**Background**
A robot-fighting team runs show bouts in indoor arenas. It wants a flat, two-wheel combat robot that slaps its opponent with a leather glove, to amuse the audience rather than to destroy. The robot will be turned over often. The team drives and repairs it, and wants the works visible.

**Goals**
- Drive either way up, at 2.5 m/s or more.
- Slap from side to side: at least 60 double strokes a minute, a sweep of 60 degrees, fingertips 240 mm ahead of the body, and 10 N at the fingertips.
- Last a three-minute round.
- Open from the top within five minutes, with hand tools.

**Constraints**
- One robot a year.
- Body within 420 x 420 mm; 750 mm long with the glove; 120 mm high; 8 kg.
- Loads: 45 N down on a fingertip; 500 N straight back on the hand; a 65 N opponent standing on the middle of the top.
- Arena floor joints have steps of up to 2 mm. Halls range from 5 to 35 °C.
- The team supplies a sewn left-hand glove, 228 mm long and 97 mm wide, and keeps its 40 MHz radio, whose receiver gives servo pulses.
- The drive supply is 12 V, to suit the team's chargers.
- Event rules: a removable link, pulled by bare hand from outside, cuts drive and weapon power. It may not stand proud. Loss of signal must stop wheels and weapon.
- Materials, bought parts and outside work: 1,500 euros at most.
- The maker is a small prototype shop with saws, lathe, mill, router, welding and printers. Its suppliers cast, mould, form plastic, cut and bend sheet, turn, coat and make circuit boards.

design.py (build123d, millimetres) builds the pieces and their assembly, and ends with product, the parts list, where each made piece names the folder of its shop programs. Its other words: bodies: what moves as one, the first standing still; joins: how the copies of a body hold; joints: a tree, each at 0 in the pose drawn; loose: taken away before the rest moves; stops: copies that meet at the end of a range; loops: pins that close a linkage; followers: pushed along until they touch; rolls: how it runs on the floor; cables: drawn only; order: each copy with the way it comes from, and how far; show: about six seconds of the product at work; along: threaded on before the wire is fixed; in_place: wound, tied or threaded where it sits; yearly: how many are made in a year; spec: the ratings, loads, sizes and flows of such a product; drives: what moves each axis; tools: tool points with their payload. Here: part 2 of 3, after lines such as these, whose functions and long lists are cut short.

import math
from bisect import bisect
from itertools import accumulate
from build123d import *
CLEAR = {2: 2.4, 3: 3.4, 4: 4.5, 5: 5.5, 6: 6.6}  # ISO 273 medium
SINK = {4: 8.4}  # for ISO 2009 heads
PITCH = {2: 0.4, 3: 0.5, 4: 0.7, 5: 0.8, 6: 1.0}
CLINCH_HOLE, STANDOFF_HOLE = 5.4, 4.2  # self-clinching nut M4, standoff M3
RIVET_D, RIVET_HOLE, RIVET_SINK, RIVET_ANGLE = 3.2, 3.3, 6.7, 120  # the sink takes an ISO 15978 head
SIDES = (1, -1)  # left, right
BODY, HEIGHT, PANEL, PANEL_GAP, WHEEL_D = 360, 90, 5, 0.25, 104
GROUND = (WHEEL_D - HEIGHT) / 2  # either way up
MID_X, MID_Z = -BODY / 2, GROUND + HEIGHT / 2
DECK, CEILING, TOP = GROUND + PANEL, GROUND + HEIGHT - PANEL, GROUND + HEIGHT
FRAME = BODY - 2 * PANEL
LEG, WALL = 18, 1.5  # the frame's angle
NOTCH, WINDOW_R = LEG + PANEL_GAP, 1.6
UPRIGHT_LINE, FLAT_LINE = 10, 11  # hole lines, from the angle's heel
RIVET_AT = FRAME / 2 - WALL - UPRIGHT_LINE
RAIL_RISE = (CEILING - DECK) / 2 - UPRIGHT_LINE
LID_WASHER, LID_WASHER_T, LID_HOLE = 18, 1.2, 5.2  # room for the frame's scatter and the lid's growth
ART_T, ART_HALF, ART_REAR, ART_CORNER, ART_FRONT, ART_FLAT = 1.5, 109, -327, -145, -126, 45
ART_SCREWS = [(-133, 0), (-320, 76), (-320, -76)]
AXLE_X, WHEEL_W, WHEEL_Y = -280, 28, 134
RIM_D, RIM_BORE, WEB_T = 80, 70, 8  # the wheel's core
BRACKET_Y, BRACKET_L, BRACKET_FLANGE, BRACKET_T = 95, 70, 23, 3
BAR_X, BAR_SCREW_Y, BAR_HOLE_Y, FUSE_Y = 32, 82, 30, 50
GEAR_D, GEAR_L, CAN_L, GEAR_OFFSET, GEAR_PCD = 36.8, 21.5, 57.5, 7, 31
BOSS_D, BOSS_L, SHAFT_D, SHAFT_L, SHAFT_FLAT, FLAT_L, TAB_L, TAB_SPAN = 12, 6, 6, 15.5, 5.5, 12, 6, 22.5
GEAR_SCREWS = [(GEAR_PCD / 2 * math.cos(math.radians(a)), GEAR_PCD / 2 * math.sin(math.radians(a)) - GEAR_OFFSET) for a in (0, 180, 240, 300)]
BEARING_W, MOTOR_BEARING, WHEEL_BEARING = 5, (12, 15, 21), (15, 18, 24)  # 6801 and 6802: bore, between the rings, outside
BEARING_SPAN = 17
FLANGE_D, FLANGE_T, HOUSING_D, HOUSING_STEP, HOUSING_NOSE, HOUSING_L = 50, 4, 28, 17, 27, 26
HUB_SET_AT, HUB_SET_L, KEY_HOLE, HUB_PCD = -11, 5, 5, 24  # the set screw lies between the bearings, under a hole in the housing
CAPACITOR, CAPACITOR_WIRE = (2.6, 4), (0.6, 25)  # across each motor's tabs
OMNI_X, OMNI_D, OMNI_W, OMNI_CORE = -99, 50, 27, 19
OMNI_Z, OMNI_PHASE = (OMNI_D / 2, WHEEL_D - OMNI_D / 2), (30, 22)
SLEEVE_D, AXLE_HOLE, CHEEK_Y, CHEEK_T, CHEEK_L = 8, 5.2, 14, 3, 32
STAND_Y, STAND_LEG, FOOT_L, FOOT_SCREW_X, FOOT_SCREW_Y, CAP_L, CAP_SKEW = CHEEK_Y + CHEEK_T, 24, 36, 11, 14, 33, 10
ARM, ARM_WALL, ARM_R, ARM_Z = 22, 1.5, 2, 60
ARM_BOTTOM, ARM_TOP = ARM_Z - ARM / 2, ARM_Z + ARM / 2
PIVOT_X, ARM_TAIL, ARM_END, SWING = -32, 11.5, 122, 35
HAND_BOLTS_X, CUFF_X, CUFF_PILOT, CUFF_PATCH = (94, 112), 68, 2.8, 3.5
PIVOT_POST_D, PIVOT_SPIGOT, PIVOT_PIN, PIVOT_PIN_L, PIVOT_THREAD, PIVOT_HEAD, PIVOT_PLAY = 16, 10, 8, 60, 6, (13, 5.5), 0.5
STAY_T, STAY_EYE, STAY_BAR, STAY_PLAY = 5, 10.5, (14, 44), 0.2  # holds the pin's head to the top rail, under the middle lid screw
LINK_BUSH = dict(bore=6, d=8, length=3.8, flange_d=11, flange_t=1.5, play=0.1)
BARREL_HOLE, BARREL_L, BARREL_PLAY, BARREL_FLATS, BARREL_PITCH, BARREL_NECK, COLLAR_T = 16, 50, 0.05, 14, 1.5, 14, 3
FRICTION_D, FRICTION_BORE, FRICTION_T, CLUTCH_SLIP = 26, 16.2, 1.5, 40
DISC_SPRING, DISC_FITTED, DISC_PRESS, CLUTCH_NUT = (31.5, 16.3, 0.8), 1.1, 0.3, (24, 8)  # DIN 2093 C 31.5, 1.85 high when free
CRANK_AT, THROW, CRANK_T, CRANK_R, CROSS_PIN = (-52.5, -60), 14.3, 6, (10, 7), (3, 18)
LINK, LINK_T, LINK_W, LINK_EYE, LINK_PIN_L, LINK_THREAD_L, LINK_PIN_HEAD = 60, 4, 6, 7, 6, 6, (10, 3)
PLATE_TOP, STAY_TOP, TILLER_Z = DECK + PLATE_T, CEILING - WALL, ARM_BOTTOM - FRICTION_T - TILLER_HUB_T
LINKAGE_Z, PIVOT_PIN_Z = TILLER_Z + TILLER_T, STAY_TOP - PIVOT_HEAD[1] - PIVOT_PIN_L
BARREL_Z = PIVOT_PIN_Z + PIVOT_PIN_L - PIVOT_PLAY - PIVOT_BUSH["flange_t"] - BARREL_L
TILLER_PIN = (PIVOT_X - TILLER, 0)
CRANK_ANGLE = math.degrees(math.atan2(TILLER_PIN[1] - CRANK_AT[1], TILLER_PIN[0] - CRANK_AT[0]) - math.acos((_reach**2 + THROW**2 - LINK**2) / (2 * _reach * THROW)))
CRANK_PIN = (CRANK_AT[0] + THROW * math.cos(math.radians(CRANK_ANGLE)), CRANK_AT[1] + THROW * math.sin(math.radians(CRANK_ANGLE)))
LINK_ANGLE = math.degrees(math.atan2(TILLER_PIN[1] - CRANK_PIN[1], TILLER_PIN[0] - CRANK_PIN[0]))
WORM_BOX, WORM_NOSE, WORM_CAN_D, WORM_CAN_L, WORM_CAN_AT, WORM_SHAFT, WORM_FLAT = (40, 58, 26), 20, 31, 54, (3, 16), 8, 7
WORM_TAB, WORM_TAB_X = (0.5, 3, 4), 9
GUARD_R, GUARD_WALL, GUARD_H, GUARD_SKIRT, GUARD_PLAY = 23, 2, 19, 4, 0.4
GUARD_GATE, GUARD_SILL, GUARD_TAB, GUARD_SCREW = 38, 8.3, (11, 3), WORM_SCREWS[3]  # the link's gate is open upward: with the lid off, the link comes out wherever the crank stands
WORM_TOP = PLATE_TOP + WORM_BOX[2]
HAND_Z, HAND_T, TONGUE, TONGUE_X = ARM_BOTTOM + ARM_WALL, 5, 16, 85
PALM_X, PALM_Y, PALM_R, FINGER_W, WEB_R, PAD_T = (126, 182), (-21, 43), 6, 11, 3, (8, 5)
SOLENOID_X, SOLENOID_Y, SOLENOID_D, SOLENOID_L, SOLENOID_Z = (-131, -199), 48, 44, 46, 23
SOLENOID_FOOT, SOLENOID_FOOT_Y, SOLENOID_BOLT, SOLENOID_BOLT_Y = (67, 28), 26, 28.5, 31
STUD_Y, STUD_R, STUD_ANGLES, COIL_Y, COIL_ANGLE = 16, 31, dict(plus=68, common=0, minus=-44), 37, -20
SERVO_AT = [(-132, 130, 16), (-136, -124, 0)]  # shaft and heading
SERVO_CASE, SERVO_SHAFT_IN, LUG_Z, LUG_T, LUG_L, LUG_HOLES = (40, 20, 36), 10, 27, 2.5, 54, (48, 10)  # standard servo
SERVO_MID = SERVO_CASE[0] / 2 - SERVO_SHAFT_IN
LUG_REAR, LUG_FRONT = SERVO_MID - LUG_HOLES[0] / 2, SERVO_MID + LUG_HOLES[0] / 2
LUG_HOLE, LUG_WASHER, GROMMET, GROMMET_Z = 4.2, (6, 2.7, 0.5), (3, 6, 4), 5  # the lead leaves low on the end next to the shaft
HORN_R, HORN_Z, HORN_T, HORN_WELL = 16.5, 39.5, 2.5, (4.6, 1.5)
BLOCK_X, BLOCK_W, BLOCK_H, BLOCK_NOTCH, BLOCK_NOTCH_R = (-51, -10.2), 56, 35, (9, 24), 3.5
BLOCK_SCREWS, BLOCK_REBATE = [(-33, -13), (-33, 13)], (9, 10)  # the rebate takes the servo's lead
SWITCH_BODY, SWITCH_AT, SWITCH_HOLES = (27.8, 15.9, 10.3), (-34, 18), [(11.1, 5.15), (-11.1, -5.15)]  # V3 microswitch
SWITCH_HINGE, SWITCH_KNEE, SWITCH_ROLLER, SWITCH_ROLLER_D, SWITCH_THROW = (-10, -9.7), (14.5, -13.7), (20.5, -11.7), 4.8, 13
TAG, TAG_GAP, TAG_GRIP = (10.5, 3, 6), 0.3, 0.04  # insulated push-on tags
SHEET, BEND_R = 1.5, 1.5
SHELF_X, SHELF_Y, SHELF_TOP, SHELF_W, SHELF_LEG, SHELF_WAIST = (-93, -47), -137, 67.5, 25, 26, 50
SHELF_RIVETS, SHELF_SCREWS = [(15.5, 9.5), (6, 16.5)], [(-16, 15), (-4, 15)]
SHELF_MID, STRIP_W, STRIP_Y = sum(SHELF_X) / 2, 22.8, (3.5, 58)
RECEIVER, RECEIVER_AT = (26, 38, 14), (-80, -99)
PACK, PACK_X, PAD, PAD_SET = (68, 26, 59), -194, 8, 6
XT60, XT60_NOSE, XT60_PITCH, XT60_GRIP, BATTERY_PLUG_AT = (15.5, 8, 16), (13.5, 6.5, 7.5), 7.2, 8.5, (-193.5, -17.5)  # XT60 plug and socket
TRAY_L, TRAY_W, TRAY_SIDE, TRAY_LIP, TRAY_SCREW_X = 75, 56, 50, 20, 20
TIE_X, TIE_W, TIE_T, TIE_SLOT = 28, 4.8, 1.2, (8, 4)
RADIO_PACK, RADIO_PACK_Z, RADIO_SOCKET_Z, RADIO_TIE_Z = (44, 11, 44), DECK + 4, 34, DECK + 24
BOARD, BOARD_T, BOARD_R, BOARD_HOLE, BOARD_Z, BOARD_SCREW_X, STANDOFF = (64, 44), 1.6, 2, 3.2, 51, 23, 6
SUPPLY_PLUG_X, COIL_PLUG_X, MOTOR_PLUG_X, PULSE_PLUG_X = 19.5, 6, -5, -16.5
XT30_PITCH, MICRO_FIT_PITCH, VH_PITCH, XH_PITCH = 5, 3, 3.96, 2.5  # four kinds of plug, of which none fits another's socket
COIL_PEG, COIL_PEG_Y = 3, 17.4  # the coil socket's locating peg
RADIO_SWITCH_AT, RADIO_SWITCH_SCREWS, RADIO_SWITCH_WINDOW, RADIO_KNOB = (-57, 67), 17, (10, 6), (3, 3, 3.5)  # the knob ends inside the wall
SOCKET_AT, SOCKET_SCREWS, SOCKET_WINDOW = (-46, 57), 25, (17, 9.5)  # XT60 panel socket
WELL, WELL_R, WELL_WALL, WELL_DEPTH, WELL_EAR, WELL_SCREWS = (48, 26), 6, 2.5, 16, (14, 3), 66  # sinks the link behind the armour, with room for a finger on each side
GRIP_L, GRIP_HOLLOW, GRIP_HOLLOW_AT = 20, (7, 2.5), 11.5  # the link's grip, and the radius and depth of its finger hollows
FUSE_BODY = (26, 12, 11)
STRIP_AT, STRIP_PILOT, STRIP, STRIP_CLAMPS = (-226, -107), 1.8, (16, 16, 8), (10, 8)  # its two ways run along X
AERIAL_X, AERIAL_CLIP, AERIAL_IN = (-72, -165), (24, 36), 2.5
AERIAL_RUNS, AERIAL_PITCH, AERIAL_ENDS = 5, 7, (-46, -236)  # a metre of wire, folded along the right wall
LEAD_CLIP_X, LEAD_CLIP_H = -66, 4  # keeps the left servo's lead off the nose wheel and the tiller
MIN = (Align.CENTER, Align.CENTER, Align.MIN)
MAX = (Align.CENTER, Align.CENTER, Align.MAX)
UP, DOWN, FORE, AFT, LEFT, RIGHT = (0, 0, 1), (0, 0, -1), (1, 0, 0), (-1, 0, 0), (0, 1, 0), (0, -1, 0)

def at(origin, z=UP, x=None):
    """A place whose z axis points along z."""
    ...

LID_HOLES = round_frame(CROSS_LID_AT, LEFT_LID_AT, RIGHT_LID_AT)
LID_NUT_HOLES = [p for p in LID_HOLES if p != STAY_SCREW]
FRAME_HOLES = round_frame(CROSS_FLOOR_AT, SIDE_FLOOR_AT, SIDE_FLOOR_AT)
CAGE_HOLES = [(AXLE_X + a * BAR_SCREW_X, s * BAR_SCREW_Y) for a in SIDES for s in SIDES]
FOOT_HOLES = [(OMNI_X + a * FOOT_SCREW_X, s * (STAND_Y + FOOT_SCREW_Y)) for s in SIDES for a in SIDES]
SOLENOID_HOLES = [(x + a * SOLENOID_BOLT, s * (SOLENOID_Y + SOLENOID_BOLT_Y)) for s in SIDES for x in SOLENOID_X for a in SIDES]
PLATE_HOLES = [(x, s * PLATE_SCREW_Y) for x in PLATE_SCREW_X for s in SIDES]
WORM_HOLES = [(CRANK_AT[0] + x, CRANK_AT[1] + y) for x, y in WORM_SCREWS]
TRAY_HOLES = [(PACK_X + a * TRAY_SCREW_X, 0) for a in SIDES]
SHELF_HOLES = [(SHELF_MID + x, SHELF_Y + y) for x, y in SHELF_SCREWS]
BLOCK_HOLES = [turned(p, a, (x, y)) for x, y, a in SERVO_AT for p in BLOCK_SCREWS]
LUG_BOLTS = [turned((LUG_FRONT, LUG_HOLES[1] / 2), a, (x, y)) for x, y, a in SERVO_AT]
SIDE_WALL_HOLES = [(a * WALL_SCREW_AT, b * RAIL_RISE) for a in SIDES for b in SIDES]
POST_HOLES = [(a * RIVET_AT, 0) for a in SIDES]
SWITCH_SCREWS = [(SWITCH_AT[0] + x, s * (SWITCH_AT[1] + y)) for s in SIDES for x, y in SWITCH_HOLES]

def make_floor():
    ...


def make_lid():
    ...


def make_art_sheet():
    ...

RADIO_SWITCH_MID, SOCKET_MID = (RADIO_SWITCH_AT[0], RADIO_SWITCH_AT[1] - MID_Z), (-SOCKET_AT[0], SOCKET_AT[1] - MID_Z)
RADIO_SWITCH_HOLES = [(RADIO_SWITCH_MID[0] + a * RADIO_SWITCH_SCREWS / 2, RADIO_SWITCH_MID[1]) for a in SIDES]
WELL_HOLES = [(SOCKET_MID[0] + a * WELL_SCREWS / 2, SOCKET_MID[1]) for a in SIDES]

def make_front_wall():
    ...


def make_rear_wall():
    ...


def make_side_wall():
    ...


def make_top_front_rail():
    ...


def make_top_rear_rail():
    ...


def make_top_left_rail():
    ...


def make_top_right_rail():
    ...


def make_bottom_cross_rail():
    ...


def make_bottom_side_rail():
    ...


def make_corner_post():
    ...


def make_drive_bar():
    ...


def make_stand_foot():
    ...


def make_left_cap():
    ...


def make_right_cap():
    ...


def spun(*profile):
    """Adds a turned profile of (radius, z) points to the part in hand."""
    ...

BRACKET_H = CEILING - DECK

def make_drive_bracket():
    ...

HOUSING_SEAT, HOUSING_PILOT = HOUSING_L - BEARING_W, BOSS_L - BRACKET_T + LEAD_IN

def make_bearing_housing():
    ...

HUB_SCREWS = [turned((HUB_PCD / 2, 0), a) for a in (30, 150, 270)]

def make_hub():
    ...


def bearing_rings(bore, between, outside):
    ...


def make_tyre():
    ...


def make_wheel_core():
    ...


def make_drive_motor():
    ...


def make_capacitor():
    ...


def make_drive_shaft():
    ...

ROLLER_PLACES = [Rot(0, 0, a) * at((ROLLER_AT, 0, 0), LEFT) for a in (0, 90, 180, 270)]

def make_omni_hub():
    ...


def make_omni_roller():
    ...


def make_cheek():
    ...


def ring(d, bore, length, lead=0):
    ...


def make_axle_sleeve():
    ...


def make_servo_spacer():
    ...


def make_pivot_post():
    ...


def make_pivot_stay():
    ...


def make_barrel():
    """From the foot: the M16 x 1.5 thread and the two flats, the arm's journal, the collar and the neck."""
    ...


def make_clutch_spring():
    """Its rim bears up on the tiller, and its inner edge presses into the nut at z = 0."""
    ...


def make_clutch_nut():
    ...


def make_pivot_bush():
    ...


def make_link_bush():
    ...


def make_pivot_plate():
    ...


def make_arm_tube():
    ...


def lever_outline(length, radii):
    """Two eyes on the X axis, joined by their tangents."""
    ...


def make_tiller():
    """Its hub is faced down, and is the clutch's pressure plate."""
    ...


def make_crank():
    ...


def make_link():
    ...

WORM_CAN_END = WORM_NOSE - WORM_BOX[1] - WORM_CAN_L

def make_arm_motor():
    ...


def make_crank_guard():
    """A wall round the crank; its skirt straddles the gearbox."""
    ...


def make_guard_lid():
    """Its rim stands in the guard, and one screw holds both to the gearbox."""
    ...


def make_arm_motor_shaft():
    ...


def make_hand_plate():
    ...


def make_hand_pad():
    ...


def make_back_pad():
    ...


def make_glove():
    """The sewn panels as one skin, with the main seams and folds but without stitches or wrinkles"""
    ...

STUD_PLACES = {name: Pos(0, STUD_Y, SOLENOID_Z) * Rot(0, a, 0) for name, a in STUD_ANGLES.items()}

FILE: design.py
COIL_PLACE = Pos(0, COIL_Y, SOLENOID_Z) * Rot(0, COIL_ANGLE, 0)


def make_solenoid():
    r = SOLENOID_D / 2
    with BuildPart() as part:
        with Locations(at((0, 0, SOLENOID_Z), LEFT)):
            Cylinder(r, SOLENOID_L, align=MIN)
        fillet(part.edges().filter_by(GeomType.CIRCLE).sort_by(Axis.Y)[-1], 3)
        with Locations(*[at((0, y, SOLENOID_Z), LEFT) for y in (0, 3)]):  # the crimped lid
            Cylinder(r + 0.8, 1.8, align=MIN)
        with Locations(at((0, 0, SOLENOID_Z), RIGHT)):
            Cone(r - 4, r - 12, 3, align=MIN)
        with BuildSketch():
            with Locations((0, SOLENOID_FOOT_Y)):
                RectangleRounded(*SOLENOID_FOOT, 4)
        extrude(amount=SHEET)
        with Locations((0, SOLENOID_FOOT_Y, 0)):
            Box(SOLENOID_D - 4, SOLENOID_FOOT[1], SOLENOID_Z / 2 + 3, align=MIN)
        with Locations(*[(a * SOLENOID_BOLT, SOLENOID_BOLT_Y) for a in SIDES]):
            Hole(CLEAR[4] / 2, SHEET)
        with Locations(*STUD_PLACES.values()):
            Cylinder(6, r + 4, align=MIN)
            Cylinder(2.5, STUD_R + 3, align=MIN)
        with Locations(COIL_PLACE):
            Cylinder(3.5, r + 2, align=MIN)
            Cylinder(1.5, r + 8, align=MIN)
    return part.part


def make_boot():
    """Red insulation over a stud, open to both sides for the leads; their ring tags and the stud's nut are left out"""
    base = SOLENOID_D / 2 + 0.3
    with BuildPart() as part:
        for z, across, along in ((base, 7.5, 9.5), (STUD_R - 3, 8.5, 11), (STUD_R + 3.5, 7, 9), (STUD_R + 8, 1.5, 4)):
            with BuildSketch(Plane.XY.offset(z)):
                Polygon((0, along), (-across, along / 2), (-across, -along / 2), (0, -along), (across, -along / 2), (across, along / 2), align=None)
        loft(ruled=True)
        with Locations((0, 0, base)):
            Cylinder(5.65, 5, align=MIN, mode=Mode.SUBTRACT)
            Cylinder(4.5, STUD_R + 4 - base, align=MIN, mode=Mode.SUBTRACT)
        with Locations(at((0, 0, STUD_R), LEFT)):
            Hole(2.6)
    return part.part


def make_servo():
    length, width, height = SERVO_CASE
    with BuildPart() as part:
        with BuildSketch():
            with Locations((SERVO_MID, 0)):
                RectangleRounded(length, width, 1.5)
        extrude(amount=height)
        with Locations((SERVO_MID, 0, LUG_Z)):
            Box(LUG_L, width - 2, LUG_T, align=MIN)
            with GridLocations(*LUG_HOLES, 2, 2):
                Hole(LUG_HOLE / 2, LUG_T)
        with Locations((0, 0, height)):
            Cylinder(7, 2, align=MIN)
            Hole(3.03, 6)
        with Locations((SERVO_MID + 1, 0, height)):
            Box(8, 12, 1.2, align=MIN)
        with Locations((-SERVO_SHAFT_IN, 0, GROMMET_Z)):
            Box(*GROMMET, align=(Align.MAX, Align.CENTER, Align.CENTER))
    return part.part


def make_servo_horn():
    with BuildPart() as part:
        with BuildSketch(Plane.XY.offset(HORN_Z)):
            with PolarLocations(0, 4):
                add(lever_outline(HORN_R - 2, (4, 2)))
            with PolarLocations(0, 4):
                with Locations((8.5, 0), (11.5, 0), (14.5, 0)):
                    Circle(0.6, mode=Mode.SUBTRACT)
        extrude(amount=HORN_T, dir=UP)
        with Locations((0, 0, HORN_Z)):
            Cylinder(3, HORN_Z - SERVO_CASE[2] + 5.9, align=MAX)
        with Locations((0, 0, HORN_Z + HORN_T)):
            CounterBoreHole(LUG_PILOT[0] / 2, HORN_WELL[0] / 2, HORN_WELL[1], 9)
    return part.part


LUG_PILOT, SWITCH_PILOT, BLOCK_PILOT = (1.7, 13), (2.3, 14), (2.7, 22)  # diameter, depth; wide pilots, as beech splits near its ends


def make_servo_block():
    with BuildPart() as part:
        with Locations((sum(BLOCK_X) / 2, 0)):
            Box(BLOCK_X[1] - BLOCK_X[0], BLOCK_W, BLOCK_H, align=MIN)
        with BuildSketch(Plane.XY.offset(LUG_Z)):
            with Locations((BLOCK_X[1], 0)):
                RectangleRounded(2 * BLOCK_NOTCH[0], BLOCK_NOTCH[1], BLOCK_NOTCH_R)
        extrude(amount=BLOCK_H, mode=Mode.SUBTRACT)
        with Locations((BLOCK_X[1], 0)):
            Box(2 * BLOCK_REBATE[0], BLOCK_W, BLOCK_REBATE[1], align=MIN, mode=Mode.SUBTRACT)
        for (d, depth), places in ((LUG_PILOT, [(LUG_REAR, s * LUG_HOLES[1] / 2, LUG_Z) for s in SIDES]), (SWITCH_PILOT, [(*p, BLOCK_H) for p in SWITCH_SCREWS]), (BLOCK_PILOT, BLOCK_SCREWS)):
            with Locations(*places):
                Hole(d / 2, depth)
    return part.part


SWITCH_TABS, SWITCH_TAB = (-4.5, 0.5, 5.5), (7.5, 0.5, 4.8)  # normally open, normally closed, common
OPEN, COMMON = 0, 2


def make_microswitch():
    length, height, thickness = SWITCH_BODY
    with BuildPart() as part:
        with BuildSketch():
            RectangleRounded(length, height, 2.5)
            with Locations(*SWITCH_HOLES):
                Circle(1.55, mode=Mode.SUBTRACT)
        extrude(amount=thickness / 2, both=True)
        with Locations(*[(-length / 2 - SWITCH_TAB[0] / 2, y) for y in SWITCH_TABS]):
            Box(*SWITCH_TAB)
        with Locations(*[(*SWITCH_HINGE, a * 3) for a in SIDES]):  # the lever's ears
            Cylinder(1.5, 1.4)
            Box(3, 2, 1.4, align=(Align.CENTER, Align.MIN, Align.CENTER))
    return part.part


def make_tag():
    with BuildPart() as part:
        Box(*TAG, align=(Align.MAX, Align.CENTER, Align.CENTER))
        chamfer(part.edges().filter_by(Axis.Y).group_by(Axis.X)[0], 1.5)
        Box(2 * SWITCH_TAB[0], SWITCH_TAB[1] - TAG_GRIP, SWITCH_TAB[2], mode=Mode.SUBTRACT)
    return part.part


def make_switch_lever():
    with BuildPart() as part:
        with BuildSketch():
            blade = (SWITCH_HINGE, SWITCH_KNEE, SWITCH_ROLLER)
            Polygon(*[(x, y - 0.2) for x, y in blade], *[(x, y + 0.2) for x, y in blade[::-1]], align=None)
            with Locations(SWITCH_HINGE):
                Circle(1)
            with Locations(SWITCH_ROLLER):
                Circle(SWITCH_ROLLER_D / 2)
        extrude(amount=2.2, both=True)
    return part.part


def channel(width, height, leg):
    """A U of bent sheet, standing on the X axis."""
    with BuildSketch() as sketch:
        RectangleRounded(width, 2 * height, BEND_R + SHEET, align=(Align.CENTER, Align.MIN))
        with Locations((0, SHEET)):
            RectangleRounded(width - 2 * SHEET, 2 * height, BEND_R, align=(Align.CENTER, Align.MIN), mode=Mode.SUBTRACT)
        Rectangle(width, leg, align=(Align.CENTER, Align.MIN), mode=Mode.INTERSECT)
    return sketch.sketch


SHELF_L, SHELF_H = SHELF_X[1] - SHELF_X[0], SHELF_TOP - DECK
SHELF_RIVET_HOLES = [(a * x, y) for a in SIDES for x, y in SHELF_RIVETS]


def make_shelf_stand():
    with BuildPart() as part:
        extrude(Plane((0, 0, SHELF_H / 2), x_dir=DOWN, z_dir=FORE) * channel(SHELF_H, SHELF_W, SHELF_W), SHELF_L / 2, both=True)
        with Locations((SHELF_LEG - SHELF_L / 2, 0, 0)):  # room for the arm motor
            Box(SHELF_L, SHELF_W, SHELF_WAIST - DECK, align=Align.MIN, mode=Mode.SUBTRACT)
        with Locations(*SHELF_SCREWS):
            Hole(CLINCH_HOLE / 2, SHEET)
        with Locations(*[(x, y, SHELF_H) for x, y in SHELF_RIVET_HOLES]):
            Hole(RIVET_HOLE / 2, SHEET)
    return part.part


def make_shelf_strip():
    with BuildPart() as part:
        with Locations((SHELF_L / 2 - STRIP_W, STRIP_Y[0], 0)):
            Box(STRIP_W, STRIP_Y[1] - STRIP_Y[0], SHEET, align=Align.MIN)
        with Locations(*SHELF_RIVETS):
            Hole(RIVET_HOLE / 2)
    return part.part


TRAY_SIDE_L, TRAY_LIP_W = TRAY_L - 2 * (BEND_R + SHEET) - 2 * SHEET, TRAY_W - 2 * (BEND_R + SHEET) - 2 * SHEET


def make_battery_tray():
    with BuildPart() as part:
        extrude(Plane.YZ * channel(TRAY_W, TRAY_SIDE, TRAY_SIDE), TRAY_SIDE_L / 2, both=True)
        extrude(Plane.XZ * channel(TRAY_L, TRAY_LIP, TRAY_LIP), TRAY_LIP_W / 2, both=True)
        with Locations(*[(a * TRAY_SCREW_X, 0) for a in SIDES]):
            Hole(CLINCH_HOLE / 2)
        with Locations(*[at((a * BOARD_SCREW_X, TRAY_W / 2, BOARD_Z - DECK), LEFT) for a in SIDES]):
            Hole(STANDOFF_HOLE / 2, SHEET)
    return part.part


def make_battery_pad():
    with BuildPart() as part:
        Box(TRAY_SIDE_L - 1, TRAY_LIP_W, PAD, align=MIN)
        with Locations(*[(a * TRAY_SCREW_X, 0) for a in SIDES]):
            Hole(5)
    return part.part


def rounded_box(size, radius):
    with BuildPart() as part:
        Box(*size, align=MIN)
        fillet(part.edges(), radius)
    return part.part


PACK_TOP, PACK_TAB = DECK + SHEET + PAD_SET + PACK[2], (19, 8)  # solder tags


def make_pack():
    with BuildPart() as part:
        add(rounded_box(PACK, 4))
        with Locations(*[(a * PACK_TAB[0], -a * PACK_TAB[1], PACK[2]) for a in SIDES]):
            Box(5, 5, 4, align=MIN)
    return part.part


def make_cable_tie():
    side, pack = TRAY_W / 2, PACK[1] + 0.25
    half = [(side, GROUND), (side, DECK + TRAY_SIDE), (pack, PACK_TOP - 2.3), (pack - 2.3, PACK_TOP)]
    with BuildPart() as part:
        with BuildSketch(Plane.YZ):
            inside = Polygon(*half, *[(-y, z) for y, z in half[::-1]], align=None)
            offset(amount=TIE_T)
            add(inside, mode=Mode.SUBTRACT)
        extrude(amount=TIE_W / 2, both=True)
        with Locations((0, PACK[1] - 8, PACK_TOP)):
            Box(7.5, 6, 5, align=MIN)
    return part.part


def make_radio_tie():
    """Runs round the packs and the tray, and straps the radio battery to its side."""
    end, side, radio = PACK[0] / 2, TRAY_W / 2, TRAY_W / 2 + RADIO_PACK[1]
    corners = [(end, side - 1), (end - 1, side), (TIE_X + TIE_W / 2, side + TIE_T)]
    half = [(RADIO_PACK[0] / 2 - 2.3, -radio), *[(x, -y) for x, y in corners[1::-1]], *corners]
    with BuildPart() as part:
        with BuildSketch():
            inside = Polygon(*half, *[(-x, y) for x, y in half[::-1]], align=None)
            offset(amount=TIE_T)
            add(inside, mode=Mode.SUBTRACT)
        extrude(amount=TIE_W / 2, both=True)
        with Locations(at((-end, 0, 0), AFT)):
            Box(6, 7.5, 5, align=MIN)
    return part.part


def make_board():
    with BuildPart() as part:
        with BuildSketch():
            RectangleRounded(*BOARD, BOARD_R)
        extrude(amount=BOARD_T)
        with Locations(*[(a * BOARD_SCREW_X, 0) for a in SIDES]):
            Hole(BOARD_HOLE / 2)
        with Locations((COIL_PLUG_X, COIL_PEG_Y)):
            Hole(COIL_PEG / 2)
    return part.part


def make_receiver():
    with BuildPart() as part:
        Box(*RECEIVER, align=MAX)
        fillet(part.edges().filter_by(Axis.Z), 2)
        with Locations((-4, RECEIVER[1] / 2, -RECEIVER[2] / 2)):
            with GridLocations(3.4, 0, 5, 1):  # servo plugs
                Box(2.6, 10, 8)
    return part.part


def make_radio_switch():
    with BuildPart() as part:
        Box(RADIO_SWITCH_SCREWS + 5, 10, 10, align=MAX)
        fillet(part.edges().filter_by(Axis.Z), 1.5)
        with Locations((-1.5, 0)):
            Box(*RADIO_KNOB, align=MIN)
        with GridLocations(RADIO_SWITCH_SCREWS, 0, 2, 1):
            Hole(2 / 2, 7)
    return part.part


def make_link_well():
    """A cup behind the rear wall's window; the link's socket is screwed behind its floor."""
    with BuildPart() as part:
        with BuildSketch():
            RectangleRounded(WELL[0] + 2 * WELL_WALL, WELL[1] + 2 * WELL_WALL, WELL_R + WELL_WALL)
        extrude(amount=-WELL_DEPTH)
        with BuildSketch():
            SlotCenterToCenter(WELL_SCREWS, WELL_EAR[0])
        extrude(amount=-WELL_EAR[1])
        with BuildSketch():
            RectangleRounded(*WELL, WELL_R)
        extrude(amount=WELL_WALL - WELL_DEPTH, mode=Mode.SUBTRACT)
        with BuildSketch():
            RectangleRounded(*SOCKET_WINDOW, WINDOW_R)
        extrude(amount=-WELL_DEPTH, mode=Mode.SUBTRACT)
        for span, size in ((WELL_SCREWS, CLEAR[4]), (SOCKET_SCREWS, CLEAR[3])):
            with GridLocations(span, 0, 2, 1):
                Hole(size / 2)
    return part.part


def make_link_socket():
    with BuildPart() as part:
        with BuildSketch():
            RectangleRounded(SOCKET_SCREWS + 8, 14, 4)
        extrude(amount=-5)
        Box(19, 12, 16, align=MAX)
        with Locations((-3.6, 0, -16), (3.6, 0, -16)):
            Cylinder(2.2, 4, align=MAX)
        Box(13.6, 6.6, 8, align=MAX, mode=Mode.SUBTRACT)
        with GridLocations(SOCKET_SCREWS, 0, 2, 1):
            Hole(3 / 2, 5)
    return part.part


def make_battery_socket():
    with BuildPart() as part:
        Box(*XT60_NOSE, align=MAX)
        with BuildSketch():
            RectangleRounded(*XT60[:2], 1.5)
        extrude(amount=XT60_GRIP)
    return part.part


def make_battery_plug():
    with BuildPart() as part:
        with BuildSketch():
            RectangleRounded(*XT60[:2], 1.5)
        extrude(amount=-XT60[2])
        Box(*XT60_NOSE, align=MAX, mode=Mode.SUBTRACT)
    return part.part


def make_power_link():
    """An XT60 half whose two pins are bridged inside a moulded grip."""
    with BuildPart() as part:
        Box(*XT60_NOSE, align=MAX)
        with BuildSketch():
            RectangleRounded(*XT60[:2], 1.5)
        extrude(amount=GRIP_L)
        with Locations(*[at((a * (XT60[0] / 2 + GRIP_HOLLOW[0] - GRIP_HOLLOW[1]), 0, GRIP_HOLLOW_AT), LEFT) for a in SIDES]):
            Hole(GRIP_HOLLOW[0], XT60[1])
    return part.part


def make_radio_pack():
    with BuildPart() as part:
        add(rounded_box(RADIO_PACK, 4))
        with Locations((RADIO_PACK[0] / 2, -1, RADIO_SOCKET_Z)):  # its two-pin socket
            Box(8, 8, 4)
    return part.part


def make_fuse_holder():
    with BuildPart() as part:
        Box(*FUSE_BODY, align=MIN)
        with Locations((0, 0, FUSE_BODY[2])):
            Box(21, 8, 9, align=MIN)
        fillet(part.edges().filter_by(Axis.Z), 2)
        Hole(3 / 2, 8)
    return part.part


def make_terminal_strip():
    with BuildPart() as part:
        Box(*STRIP, align=MIN)
        with GridLocations(*STRIP_CLAMPS, 2, 2):
            Cylinder(2.8, 14, align=MIN)
            with Locations((0, 0, 14)):
                Hole(1.8, 4)
        with Locations(*[at((a * STRIP[0] / 2, s * STRIP_CLAMPS[1] / 2, STRIP[2] / 2), (a, 0, 0)) for a in SIDES for s in SIDES]):  # wire entries
            Hole(1.5, 2)
        Hole(1.2)
    return part.part


def make_aerial_clip():
    with BuildPart() as part:
        Box(*AERIAL_CLIP, 2 * AERIAL_IN, align=MIN)
        chamfer(part.edges().group_by(Axis.Z)[-1], 1)
        with Locations(at((0, 0, AERIAL_IN), FORE)):
            with GridLocations(AERIAL_PITCH, 0, AERIAL_RUNS, 1):
                Hole(1)
    return part.part


def clip(base, height, bore, length):
    """A stick-on cable clip; the cable runs along X."""
    with BuildPart() as part:
        Box(*base, 1.5, align=MIN)
        with Locations(at((0, 0, height), FORE)):
            Cylinder(height - 0.5, length)
            Hole(bore / 2)
    return part.part


# ---------------------------------------------------------------- fasteners; a screw's shank points to -Z
def screw(d, length, head, drive):
    """head: (radius, z) points from the shank out and over the top; drive: ("hex", across, depth), ("slot", ...) or ("cross", ...)."""
    kind, size, depth = drive
    with BuildPart() as part:
        spun((0, -length), (0.4 * d, -length), (d / 2, 0.1 * d - length), *head, (0, head[-1][1]))
        with BuildSketch(Plane.XY.offset(head[-1][1])):
            if kind == "hex":
                RegularPolygon(size / 2, 6, major_radius=False)
            else:
                with PolarLocations(0, 4 if kind == "cross" else 1):
                    Rectangle(size, 0.28 * d)
        extrude(amount=-depth, mode=Mode.SUBTRACT)
    return part.part


def cylinder_head(d, head_d, head_h, z=0):
    return [(d / 2, z), (head_d / 2, z), (head_d / 2, z + 0.88 * head_h), (head_d / 2 - 0.12 * head_h, z + head_h)]


def cap_screw(d, length):
    return screw(d, length, cylinder_head(d, {3: 5.5, 4: 7}[d], d), ("hex", {3: 2.5, 4: 3}[d], d / 2))


def cheese_screw(length):
    return screw(4, length, cylinder_head(4, 7, 2.6), ("slot", 8, 1.2))


def sunk_screw(d, length):
    return screw(d, length, [(d / 2, (d - SINK[d]) / 2), (SINK[d] / 2, 0)], ("slot", 3 * d, 0.25 * d))


def button_screw(d, length):
    r, h = 0.95 * d, 0.55 * d
    return screw(d, length, [(d / 2, 0), (r, 0), (r, 0.15 * h), (0.8 * r, 0.65 * h), (0.45 * r, h)], ("hex", 2.5, 0.6 * h))


def pan_screw(d, length):
    r, h = {2: 2, 2.2: 2, 2.9: 2.75, 3: 2.8, 3.5: 3.5}[d], 0.8 * d
    return screw(d, length, [(d / 2, 0), (r, 0), (r, 0.5 * h), (0.6 * r, h)], ("cross", d, 0.55 * h))


def set_screw(d, length):
    return screw(d, length, [(d / 2, 0)], ("hex", d / 2, d / 2))


def shoulder_screw(shoulder_d, shoulder_l, d, thread_l, head_d, head_h):
    """A socket shoulder screw, with its shoulder standing on z = 0."""
    r = (shoulder_d - 0.02) / 2
    return screw(d, thread_l, [(d / 2, 0), (r, 0), *cylinder_head(2 * r, head_d, head_h, shoulder_l)], ("hex", shoulder_d / 2, 0.6 * head_h))


def hex_bolt(d, length):
    with BuildPart() as part:
        with BuildSketch():
            RegularPolygon(0.8 * d, 6, major_radius=False)
        extrude(amount=0.7 * d)
        Cylinder(d / 2, length, align=MAX)
    return part.part


def lock_nut(d):
    across, body, height = {3: (5.5, 2.4, 4), 4: (7, 3.2, 5), 5: (8, 4.7, 6.2)}[d]
    with BuildPart() as part:
        with BuildSketch():
            RegularPolygon(across / 2, 6, major_radius=False)
        extrude(amount=body)
        with Locations((0, 0, body)):
            Cone(0.47 * across, 0.4 * across, height - body, align=MIN)
        Hole(d / 2)
    return part.part


def make_clinch_nut():
    with BuildPart() as part:
        spun((2, -0.9), (CLINCH_HOLE / 2, -0.9), (CLINCH_HOLE / 2, 0), (3.95, 0), (3.95, 2), (2, 2))
    return part.part


def blind_rivet(sunk):
    r, grip, cone = RIVET_D / 2, 2 * WALL, (RIVET_SINK - RIVET_HOLE) / 2
    head = [(r, -cone / math.tan(math.radians(RIVET_ANGLE / 2))), (r + cone, 0), (0.8, 0)] if sunk else [(r, 0), (3.2, 0), (2.8, 0.6), (1.6, 1), (0.8, 1)]
    with BuildPart() as part:
        spun((0.8, -grip - 2.5), (r, -grip - 2.5), (r + 0.7, -grip - 1), (r + 0.7, -grip), (r, -grip), *head)
    return part.part


# ---------------------------------------------------------------- places
EDGES = dict(front=FORE, rear=AFT, left=LEFT, right=RIGHT)


def rail_place(edge, top):
    out, z = Vector(EDGES[edge]), Vector(DOWN if top else UP)
    return Plane(Vector(MID_X, 0, CEILING if top else DECK) + out * FRAME / 2, x_dir=z.cross(out), z_dir=z).location


def wall_place(edge):
    out = Vector(EDGES[edge])
    return Plane(Vector(MID_X, 0, MID_Z) + out * FRAME / 2, x_dir=Vector(UP).cross(out), z_dir=out).location


def flipped(z=0):
    return Pos(0, 0, z) * Rot(180, 0, 0)


def on(points, z, way=UP):
    return [at((x, y, z), way) for x, y in points]


POST_PLACES = [Plane((MID_X + a * (FRAME / 2 - WALL), s * (FRAME / 2 - WALL), MID_Z), x_dir=(0, 0, a * s), z_dir=(0, -s, 0)).location for a in SIDES for s in SIDES]
FRAME_RIVETS = [wall_place(edge) * Pos(a * RIVET_AT, b * RAIL_RISE) for edge in EDGES for b in SIDES for a in SIDES]
WALL_BOLTS = [wall_place(edge) * Pos(*p) for edge in EDGES for p in SIDE_WALL_HOLES]
POST_BOLTS = [wall_place(edge) * Pos(*p) for edge in ("front", "rear") for p in POST_HOLES]
DRIVES = [at((AXLE_X, s * BRACKET_Y, MID_Z), (0, s, 0), (-s, 0, 0)) for s in SIDES]
HUBS = [place * Pos(0, 0, HOUSING_L) for place in DRIVES]
WHEELS = [place * Pos(0, 0, WHEEL_Y - BRACKET_Y) for place in DRIVES]
BARS = [at((AXLE_X + a * BAR_X, 0, MID_Z - b * (BRACKET_H / 2 - BRACKET_T)), (0, 0, b), (0, a * b, 0)) for b in SIDES for a in SIDES]
FUSE_PLACE, BRANCH_FUSE_PLACE = [at((AXLE_X - a * BAR_X, a * FUSE_Y, CEILING - BRACKET_T - UPRIGHT_LINE), (-a, 0, 0)) for a in SIDES]
WORM_TABS = Vector(CRANK_AT[0] + WORM_CAN_AT[0], CRANK_AT[1] + WORM_CAN_END - WORM_TAB[2], PLATE_TOP + WORM_CAN_AT[1])  # between their tips
CAPACITORS = [*[place * at((0, -GEAR_OFFSET, -BRACKET_T - GEAR_L - CAN_L - TAB_L - CAPACITOR_WIRE[0] / 2), LEFT) for place in DRIVES],
              at(WORM_TABS + Vector(0, 1, (WORM_TAB[1] + CAPACITOR_WIRE[0]) / 2), FORE)]
OMNIS = [at((OMNI_X, 0, z), RIGHT) * Rot(0, 0, phase) for z, phase in zip(OMNI_Z, OMNI_PHASE)]
ROLLERS = [hub * place for hub in OMNIS for place in ROLLER_PLACES]
CRANK_PLACE = Location((*CRANK_AT, LINKAGE_Z - CRANK_T), CRANK_ANGLE)
LINK_Z = LINKAGE_Z + LINK_BUSH["flange_t"]
SOLENOIDS = [Location((x, s * SOLENOID_Y, DECK), 0 if s > 0 else 180) for s in SIDES for x in SOLENOID_X]
SERVOS = [Location((x, y, DECK), a) for x, y, a in SERVO_AT]
SWITCHES = [servo * Pos(0, 0, BLOCK_H + SWITCH_BODY[2] / 2) * Rot(turn, 0, 0) * Pos(*SWITCH_AT) for servo in SERVOS for turn in (0, 180)]

TAGS = [place * Pos(-SWITCH_BODY[0] / 2 - TAG_GAP, SWITCH_TABS[k]) for place in SWITCHES for k in (OPEN, COMMON)]
LUGS = [place * Pos(LUG_REAR, s * LUG_HOLES[1] / 2, LUG_Z + LUG_T) for place in SERVOS for s in SIDES]
SHELF_PLACE = Pos(SHELF_MID, SHELF_Y, DECK)
STANDOFFS = [at((PACK_X + a * BOARD_SCREW_X, TRAY_W / 2 - SHEET, BOARD_Z), LEFT) for a in SIDES]
BOARD_PLACE = at((PACK_X, TRAY_W / 2 - SHEET + STANDOFF, BOARD_Z), LEFT, AFT)
BATTERY_PLUG_PLACE = at((*BATTERY_PLUG_AT, PACK_TOP + XT60[1] / 2), FORE)
WELL_PLACE = wall_place("rear") * Pos(*SOCKET_MID)
SOCKET_PLACE = WELL_PLACE * Pos(0, 0, -WELL_DEPTH)

if __name__ == "__main__":
    clinch_nut, nut_3, nut_4 = make_clinch_nut(), lock_nut(3), lock_nut(4)
    short_screw, floor_screw, through_screw, plate_screw = [button_screw(4, length) for length in (10, 12, 14, 16)]
    bar_screw, lid_screw, wall_screw = sunk_screw(4, 8), cheese_screw(12), cheese_screw(14)
    cross_rail, side_rail, post, side_wall, frame_rivet = make_bottom_cross_rail(), make_bottom_side_rail(), make_corner_post(), make_side_wall(), blind_rivet(True)
    bracket, bar, motor, shaft, housing, hub, core, tyre = make_drive_bracket(), make_drive_bar(), make_drive_motor(), make_drive_shaft(), make_bearing_housing(), make_hub(), make_wheel_core(), make_tyre()
    (outer_ring, inner_ring), (wheel_outer_ring, wheel_inner_ring) = bearing_rings(*MOTOR_BEARING), bearing_rings(*WHEEL_BEARING)
    motor_screw, wheel_screw, hub_screw, capacitor = cap_screw(3, 12), cap_screw(4, 16), set_screw(4, HUB_SET_L), make_capacitor()
    omni, roller, cheek, foot, sleeve, axle, axle_nut = make_omni_hub(), make_omni_roller(), make_cheek(), make_stand_foot(), make_axle_sleeve(), hex_bolt(5, 50), lock_nut(5)
    pivot_bush, link_bush, link_pin = make_pivot_bush(), make_link_bush(), shoulder_screw(LINK_BUSH["bore"], LINK_PIN_L, 5, LINK_THREAD_L, *LINK_PIN_HEAD)
    friction_washer, lug_washer, horn_screw, tag = ring(FRICTION_D, FRICTION_BORE, FRICTION_T), ring(*LUG_WASHER), pan_screw(2.2, 6.5), make_tag()
    fuse_holder, aerial_clip = make_fuse_holder(), make_aerial_clip()
    solenoid, boot, servo, horn, block, switch, lever, spacer = make_solenoid(), make_boot(), make_servo(), make_servo_horn(), make_servo_block(), make_microswitch(), make_switch_lever(), make_servo_spacer()
    lug_screw, switch_screw, block_screw, lug_bolt = pan_screw(2.2, 13), pan_screw(2.9, 22), pan_screw(3.5, 25), cap_screw(3, 40)
    strip, shelf_rivet, pack, tie, standoff = make_shelf_strip(), blind_rivet(False), make_pack(), make_cable_tie(), ring(STANDOFF_HOLE, 3, STANDOFF)
    lid_washer, packing, art_screw, small_screw, radio_screw, socket_screw = ring(LID_WASHER, 4.3, LID_WASHER_T), ring(10, 4.3, WALL), pan_screw(3, 12), pan_screw(3, 6), pan_screw(2, 10), pan_screw(3, 8)
    assembly = Compound(children=[
        Pos(0, 0, GROUND) * make_floor(),  # Floor-1
        Pos(0, 0, CEILING) * make_lid(),  # Lid-1
        Pos(0, 0, TOP) * make_art_sheet(),  # Art sheet-1
        wall_place("front") * make_front_wall(),  # Front wall-1
        wall_place("rear") * make_rear_wall(),  # Rear wall-1
        *[wall_place(edge) * side_wall for edge in ("left", "right")],  # Side wall
        rail_place("front", True) * make_top_front_rail(),  # Top front rail-1
        rail_place("rear", True) * make_top_rear_rail(),  # Top rear rail-1
        rail_place("left", True) * make_top_left_rail(),  # Top left rail-1
        rail_place("right", True) * make_top_right_rail(),  # Top right rail-1
        *[rail_place(edge, False) * cross_rail for edge in ("front", "rear")],  # Bottom cross rail
        *[rail_place(edge, False) * side_rail for edge in ("left", "right")],  # Bottom side rail
        *[place * post for place in POST_PLACES],  # Corner post
        *[place * frame_rivet for place in FRAME_RIVETS],  # Frame rivet
        *[place * clinch_nut for place in on(LID_NUT_HOLES, CEILING - WALL, DOWN)],  # Lid nut
        *[place * lid_washer for place in on(LID_HOLES, TOP)],  # Lid washer
        *[place * Rot(0, 0, 50 * k) * lid_screw for k, place in enumerate(on(LID_HOLES, TOP + LID_WASHER_T))],  # Lid screw
        *[place * art_screw for place in on(ART_SCREWS, TOP + ART_T)],  # Art screw
        *[place * nut_3 for place in on(ART_SCREWS, CEILING, DOWN)],  # Art nut
        *[place * Pos(0, 0, PANEL) * wall_screw for place in WALL_BOLTS],  # Wall screw
        *[place * flipped(-WALL) * nut_4 for place in WALL_BOLTS],  # Wall nut
        *[place * Pos(0, 0, PANEL) * lid_screw for place in POST_BOLTS],  # Post screw
        *[place * flipped() * packing for place in POST_BOLTS],  # Packing washer
        *[place * flipped(-2 * WALL) * clinch_nut for place in POST_BOLTS],  # Post nut
        *[place * through_screw for place in on(FRAME_HOLES, GROUND, DOWN)],  # Frame screw
        *[place * nut_4 for place in on(FRAME_HOLES, DECK + WALL)],  # Frame nut
        *[place * bracket for place in DRIVES],  # Drive bracket
        *[place * bar for place in BARS],  # Drive bar
        *[place * clinch_nut for place in on(CAGE_HOLES, DECK + BRACKET_T + WALL) + on(CAGE_HOLES, CEILING - BRACKET_T - WALL, DOWN)],  # Bar nut
        *[place * floor_screw for place in on(CAGE_HOLES, GROUND, DOWN)],  # Cage screw
        *[place * bar_screw for place in on(CAGE_HOLES, CEILING)],  # Bar screw
        *[place * Pos(0, 0, -BRACKET_T) * motor for place in DRIVES],  # Drive motor
        *[place * Pos(0, 0, -BRACKET_T) * shaft for place in DRIVES],  # Drive shaft
        *[place * housing for place in DRIVES],  # Bearing housing
        *[place * Pos(x, y, FLANGE_T) * motor_screw for place in DRIVES for x, y in GEAR_SCREWS],  # Motor screw
        *[place * Pos(0, 0, HOUSING_SEAT - BEARING_SPAN) * outer_ring for place in DRIVES],  # Bearing outer ring
        *[place * Pos(0, 0, HOUSING_SEAT - BEARING_SPAN) * inner_ring for place in DRIVES],  # Bearing inner ring
        *[place * Pos(0, 0, HOUSING_SEAT) * wheel_outer_ring for place in DRIVES],  # Wheel bearing outer ring
        *[place * Pos(0, 0, HOUSING_SEAT) * wheel_inner_ring for place in DRIVES],  # Wheel bearing inner ring
        *[place * hub for place in HUBS],  # Hub
        *[place * at((0, SHAFT_FLAT - SHAFT_D / 2 + HUB_SET_L, HUB_SET_AT), LEFT) * hub_screw for place in HUBS],  # Hub set screw
        *[place * core for place in WHEELS],  # Wheel core
        *[place * tyre for place in WHEELS],  # Tyre
        *[place * Pos(x, y, WEB_T / 2) * wheel_screw for place in WHEELS for x, y in HUB_SCREWS],  # Wheel screw
        *[place * omni for place in OMNIS],  # Omni hub
        *[place * roller for place in ROLLERS],  # Omni roller
        *[at((OMNI_X, CHEEK_Y, z), RIGHT) * sleeve for z in OMNI_Z],  # Axle sleeve
        *[at((OMNI_X, s * CHEEK_Y, DECK), (0, s, 0), (-s, 0, 0)) * cheek for s in SIDES],  # Cheek
        *[at((OMNI_X, s * STAND_Y, DECK), UP, (s, 0, 0)) * foot for s in SIDES],  # Stand foot
        at((OMNI_X, STAND_Y, CEILING), DOWN, AFT) * make_left_cap(),  # Left cap-1
        at((OMNI_X, -STAND_Y, CEILING), DOWN, FORE) * make_right_cap(),  # Right cap-1
        *[at((OMNI_X, -STAND_Y - WALL, z), RIGHT) * axle for z in OMNI_Z],  # Axle bolt
        *[at((OMNI_X, STAND_Y + WALL, z), LEFT) * axle_nut for z in OMNI_Z],  # Axle nut
        *[place * through_screw for place in on(FOOT_HOLES, GROUND, DOWN)],  # Foot screw
        *[place * nut_4 for place in on(FOOT_HOLES, DECK + WALL)],  # Foot nut
        Pos(PIVOT_X, 0, DECK) * make_pivot_plate(),  # Pivot plate-1
        Pos(PIVOT_X, 0, DECK) * make_pivot_post(),  # Pivot post-1
        *[place * plate_screw for place in on(PLATE_HOLES, GROUND, DOWN)],  # Plate screw
        *[place * nut_4 for place in on(PLATE_HOLES, PLATE_TOP)],  # Plate nut
        Pos(PIVOT_X, 0, PIVOT_PIN_Z) * shoulder_screw(PIVOT_PIN, PIVOT_PIN_L, PIVOT_THREAD, 11, *PIVOT_HEAD),  # Pivot pin-1
        Pos(PIVOT_X, 0, STAY_TOP - STAY_T) * make_pivot_stay(),  # Pivot stay-1
        Pos(PIVOT_X, 0, ARM_Z) * make_arm_tube(),  # Arm tube-1
        Pos(PIVOT_X, 0, BARREL_Z) * make_barrel(),  # Barrel-1
        Location((PIVOT_X, 0, TILLER_Z), 180) * make_tiller(),  # Tiller-1
        *[Pos(PIVOT_X, 0, z) * friction_washer for z in (ARM_TOP, ARM_BOTTOM - FRICTION_T)],  # Friction washer
        Pos(PIVOT_X, 0, TILLER_Z - DISC_FITTED) * make_clutch_spring(),  # Clutch spring-1
        Pos(PIVOT_X, 0, TILLER_Z - DISC_FITTED - CLUTCH_NUT[1]) * make_clutch_nut(),  # Clutch nut-1
        *[at((PIVOT_X, 0, z), way) * pivot_bush for z, way in ((BARREL_Z, UP), (BARREL_Z + BARREL_L, DOWN))],  # Pivot bush
        Pos(*CRANK_AT, PLATE_TOP) * make_arm_motor(),  # Arm motor-1
        Location((*CRANK_AT, PLATE_TOP), CRANK_ANGLE + 90) * make_arm_motor_shaft(),  # Arm motor shaft-1
        *[place * plate_screw for place in on(WORM_HOLES, GROUND, DOWN)],  # Arm motor screw
        *[place * capacitor for place in CAPACITORS],  # Motor capacitor
        CRANK_PLACE * make_crank(),  # Crank-1
        CRANK_PLACE * at((0, -CROSS_PIN[1] / 2, CRANK_T / 2), LEFT) * ring(CROSS_PIN[0], 0.6 * CROSS_PIN[0], CROSS_PIN[1], 0.3),  # Cross pin-1
        Pos(*CRANK_AT, WORM_TOP) * make_crank_guard(),  # Crank guard-1
        Pos(*CRANK_AT, WORM_TOP + GUARD_H) * make_guard_lid(),  # Guard lid-1
        Pos(*CRANK_AT, WORM_TOP + GUARD_H) * Pos(*GUARD_SCREW, GUARD_TAB[1]) * button_screw(4, 30),  # Guard screw-1
        Location((*CRANK_PIN, LINK_Z), LINK_ANGLE) * make_link(),  # Link-1
        *[place * link_bush for place in on((CRANK_PIN, TILLER_PIN), LINK_Z)],  # Link bush
        *[place * link_pin for place in on((CRANK_PIN, TILLER_PIN), LINKAGE_Z)],  # Link pin
        Pos(0, 0, HAND_Z) * make_hand_plate(),  # Hand plate-1
        Pos(0, 0, HAND_Z + HAND_T) * make_hand_pad(),  # Hand pad-1
        Pos(0, 0, HAND_Z + HAND_T + PAD_T[0]) * make_back_pad(),  # Back pad-1
        *[at((x, 0, ARM_BOTTOM), DOWN) * through_screw for x in HAND_BOLTS_X],  # Hand screw
        *[Pos(x, 0, HAND_Z + HAND_T) * nut_4 for x in HAND_BOLTS_X],  # Hand nut
        make_glove(),  # Glove-1
        at((CUFF_X, 0, ARM_BOTTOM - CUFF_PATCH), DOWN) * ring(9, 4.3, 0.8),  # Cuff washer-1
        at((CUFF_X, 0, ARM_BOTTOM - CUFF_PATCH - 0.8), DOWN) * pan_screw(3.5, 13),  # Cuff screw-1
        *[place * solenoid for place in SOLENOIDS],  # Solenoid
        *[place * stud * boot for place in SOLENOIDS for stud in STUD_PLACES.values()],  # Terminal boot
        *[place * through_screw for place in on(SOLENOID_HOLES, GROUND, DOWN)],  # Solenoid screw
        *[place * nut_4 for place in on(SOLENOID_HOLES, DECK + SHEET)],  # Solenoid nut
        *[place * block for place in SERVOS],  # Servo block
        *[place * block_screw for place in on(BLOCK_HOLES, GROUND, DOWN)],  # Block screw
        *[place * servo for place in SERVOS],  # Servo
        SERVOS[0] * horn,  # Black horn-1
        SERVOS[1] * horn,  # White horn-1
        *[place * Pos(0, 0, HORN_Z + HORN_T - HORN_WELL[1]) * horn_screw for place in SERVOS],  # Horn screw
        *[place * lug_washer for place in LUGS],  # Lug washer
        *[place * Pos(0, 0, LUG_WASHER[2]) * lug_screw for place in LUGS],  # Lug screw
        *[place * spacer for place in on(LUG_BOLTS, DECK)],  # Servo spacer
        *[place * lug_bolt for place in on(LUG_BOLTS, GROUND, DOWN)],  # Lug bolt
        *[place * Pos(LUG_FRONT, LUG_HOLES[1] / 2, LUG_Z + LUG_T) * Rot(0, 0, 30) * nut_3 for place in SERVOS],  # Lug nut
        *[place * switch for place in SWITCHES],  # Microswitch
        *[place * lever for place in SWITCHES],  # Switch lever
        TAGS[0] * tag,  # Green tag-1
        TAGS[1] * tag,  # Yellow tag-1
        *[place * tag for place in TAGS[2:]],  # Red tag
        *[place * Pos(x, y, BLOCK_H + SWITCH_BODY[2]) * switch_screw for place in SERVOS for x, y in SWITCH_SCREWS],  # Switch screw
        SHELF_PLACE * make_shelf_stand(),  # Shelf stand-1
        *[SHELF_PLACE * place * strip for place in (Pos(0, 0, SHELF_H - 2 * SHEET), at((0, 0, SHELF_H - SHEET), DOWN, AFT))],  # Shelf strip
        *[SHELF_PLACE * place * shelf_rivet for place in on(SHELF_RIVET_HOLES, SHELF_H)],  # Shelf rivet
        *[place * clinch_nut for place in on(SHELF_HOLES, DECK + SHEET)],  # Shelf nut
        *[place * short_screw for place in on(SHELF_HOLES, GROUND, DOWN)],  # Shelf screw
        Pos(*RECEIVER_AT, SHELF_TOP - 2 * SHEET) * make_receiver(),  # Receiver-1
        Pos(PACK_X, 0, DECK) * make_battery_tray(),  # Battery tray-1
        *[place * clinch_nut for place in on(TRAY_HOLES, DECK + SHEET)],  # Tray nut
        *[place * short_screw for place in on(TRAY_HOLES, GROUND, DOWN)],  # Tray screw
        Pos(PACK_X, 0, DECK + SHEET) * make_battery_pad(),  # Battery pad-1
        *[Pos(PACK_X, s * (PACK[1] / 2 + 0.1), DECK + SHEET + PAD_SET) * pack for s in SIDES],  # Battery
        *[Pos(PACK_X + a * TIE_X, 0, 0) * tie for a in SIDES],  # Cable tie
        BATTERY_PLUG_PLACE * make_battery_socket(),  # Battery socket-1
        BATTERY_PLUG_PLACE * make_battery_plug(),  # Battery plug-1
        Pos(PACK_X, -(TRAY_W + RADIO_PACK[1]) / 2, RADIO_PACK_Z) * make_radio_pack(),  # Radio battery-1
        Pos(PACK_X, 0, RADIO_TIE_Z) * make_radio_tie(),  # Radio battery tie-1
        *[place * standoff for place in STANDOFFS],  # Standoff
        BOARD_PLACE * make_board(),  # Arm switch board-1
        *[place * Pos(0, 0, STANDOFF + BOARD_T) * small_screw for place in STANDOFFS],  # Board screw
        wall_place("front") * Pos(*RADIO_SWITCH_MID) * make_radio_switch(),  # Radio switch-1
        *[wall_place("front") * Pos(*p, PANEL) * radio_screw for p in RADIO_SWITCH_HOLES],  # Radio switch screw
        WELL_PLACE * make_link_well(),  # Link well-1
        *[wall_place("rear") * Pos(*p, PANEL) * wall_screw for p in WELL_HOLES],  # Well screw
        *[wall_place("rear") * Pos(*p) * flipped(-WELL_EAR[1]) * nut_4 for p in WELL_HOLES],  # Well nut
        SOCKET_PLACE * make_link_socket(),  # Link socket-1
        SOCKET_PLACE * make_power_link(),  # Power link-1
        *[SOCKET_PLACE * Pos(a * SOCKET_SCREWS / 2, 0, WELL_WALL) * socket_screw for a in SIDES],  # Socket screw
        FUSE_PLACE * fuse_holder,  # Fuse holder-1
        BRANCH_FUSE_PLACE * fuse_holder,  # Branch fuse holder-1
        *[place * flipped(-WALL) * socket_screw for place in (FUSE_PLACE, BRANCH_FUSE_PLACE)],  # Fuse holder screw
        Pos(*STRIP_AT, DECK) * make_terminal_strip(),  # Terminal strip-1
        Pos(*STRIP_AT, DECK + STRIP[2]) * lug_screw,  # Strip screw-1
        *[at((x, -FRAME / 2, MID_Z), LEFT) * aerial_clip for x in AERIAL_X],  # Aerial clip
        at((LEAD_CLIP_X, 0, DECK), UP, LEFT) * clip((13, 13), LEAD_CLIP_H, 4.2, 9),  # Lead clip-1
    ])


# ---------------------------------------------------------------- product
def copies(name, count, first=1):
    return [f"{name}-{k}" for k in range(first, first + count)]


def made(name, material, finish, **more):
    return {name: {"folder": name.lower().replace(" ", "_"), "material": material, "finish": finish, **more}}


def bought(what, finish, material, grams=None, **more):
    return {"bought": what, "finish": finish, "material": material, **({"grams": grams} if grams else {}), **more}


def standard(what):
    return {"bought": what, "finish": "zinc steel"}


def thread(d, start, end, male=False):
    return {"male": male, "d": d, "pitch": PITCH[d], "from": list(start), "to": list(end)}


def special_screw(what, d, length):
    return bought(what, "zinc steel", "steel", threads=[thread(d, (0, 0, 0), (0, 0, -length), True)])


def put(names, way=UP, travel=100):
    return {"put": [names] if isinstance(names, str) else names, "from": list(way), "travel": travel}


def spot(place, *point):
    return tuple(round(v, 2) for v in (place * Pos(*point)).position)


def way_of(place):
    return tuple(round(v, 4) for v in place.z_axis.direction)


def hinge(name, on_body, moves, point, axis, **more):
    return {"name": name, "type": "hinge", "on": on_body, "moves": moves, "at": list(point), "axis": list(axis), **more}


def lead(d, colour, *points):
    """A wire through the points, which leaves and reaches its terminals straight."""
    points = [Vector(p) for p in points]
    steps = [(b - a).normalized() for a, b in zip(points, points[1:])]
    ways = [steps[0], *((a + b).normalized() for a, b in zip(steps, steps[1:])), steps[-1]]
    return {"d": d, "finish": colour + " plastic", "through": [["frame", [round(v, 2) for v in p], [round(v, 3) for v in w]] for p, w in zip(points, ways)]}


def servo_lead(*points):
    """Pulse, plus and minus, side by side."""
    points, across, sides = [Vector(p) for p in points], Vector(FORE), []
    for before, after in zip([points[0], *points], [*points[1:], points[-1]]):
        way = (after - before).normalized()
        across = (across - way * across.dot(way)).normalized()
        sides.append(across * CORE)
    return [lead(CORE, colour, *[p + side * k for p, side in zip(points, sides)]) for k, colour in ((1, "orange"), (0, "red"), (-1, "brown"))]


def stud(solenoid, name, side):
    """The way onto a solenoid's stud through its boot; side is 1 from outboard, -1 from inboard."""
    return [spot(SOLENOIDS[solenoid] * STUD_PLACES[name], 0, side * y, STUD_R) for y in (9.5, 2.5)]


def coil(solenoid):
    return [spot(SOLENOIDS[solenoid] * COIL_PLACE, 0, 0, SOLENOID_D / 2 + z) for z in (11, 8)]


def tab(switch, which, rise=0):
    """The way into a microswitch's push-on tag."""
    end = TAGS[2 * switch + (which == COMMON)]
    return [Vector(spot(end, -TAG[0] - 3, 0, 0)) + (0, 0, rise), spot(end, -TAG[0], 0, 0)]


def grommet(servo, side):
    """The way along a servo's side, through the block's rebate and into the case."""
    end = -SERVO_SHAFT_IN - GROMMET[0]
    return [spot(SERVOS[servo], end + x, side * y, GROMMET_Z) for x, y in ((15, 16), (3, 14), (-3, 9), (-3.5, 2.5), (-1, 0), (0, 0))]


def fuse_end(place, side):
    return [spot(place, side * x, 0, FUSE_BODY[2] / 2) for x in (FUSE_BODY[0] / 2 + 5, FUSE_BODY[0] / 2)]


def link_pin_end(side):
    return [spot(SOCKET_PLACE, side * XT60_PITCH / 2, 0, -XT60[2] - z) for z in (10, 4)]


def strip_way(way, end):
    """The way into the terminal strip; way 1 is inboard, end 1 is the front."""
    return [(STRIP_AT[0] + end * (STRIP[0] / 2 + x), STRIP_AT[1] + way * STRIP_CLAMPS[1] / 2, DECK + STRIP[2] / 2) for x in (4, 0)]


def aerial_runs():
    """To and fro along the right wall, from the top run to the rear clip."""
    y, (front, rear), points = AERIAL_IN - FRAME / 2, AERIAL_ENDS, []
    for k in range(AERIAL_RUNS):
        z, way = MID_Z + ((AERIAL_RUNS - 1) / 2 - k) * AERIAL_PITCH, -1 if k % 2 else 1
        points += [(x, y, z) for x in (front, front - 4, *AERIAL_X, rear + 4, rear)[::way]] + [((rear if way > 0 else front) - way * AERIAL_PITCH / 2, y, z - AERIAL_PITCH / 2)]
    return points[:-3]


def motor_tab(side, which):
    return [(AXLE_X + x, side * (BRACKET_Y - BRACKET_T - GEAR_L - CAN_L - 4), MID_Z - GEAR_OFFSET + which * TAB_SPAN / 2) for x in (7, 1.45)]


def plug(k, pin=0):
    return [(RECEIVER_AT[0] - 4 + 3.4 * k, RECEIVER_AT[1] + RECEIVER[1] / 2 + y, SHELF_TOP - 2 * SHEET - RECEIVER[2] / 2 + pin * XH_PITCH / 2) for y in (9, 5)]


def battery_pin(side, z):
    return spot(BATTERY_PLUG_PLACE, side * XT60_PITCH / 2, 0, z)


def radio_pin(side):
    return [(PACK_X + RADIO_PACK[0] / 2 + x, side * XH_PITCH - 1 - (TRAY_W + RADIO_PACK[1]) / 2, RADIO_PACK_Z + RADIO_SOCKET_Z) for x in (4, 10)]


def board_pin(x):
    return [spot(BOARD_PLACE, x, BOARD[1] / 2 + y, BOARD_T + 3.5) for y in (3, -7)]
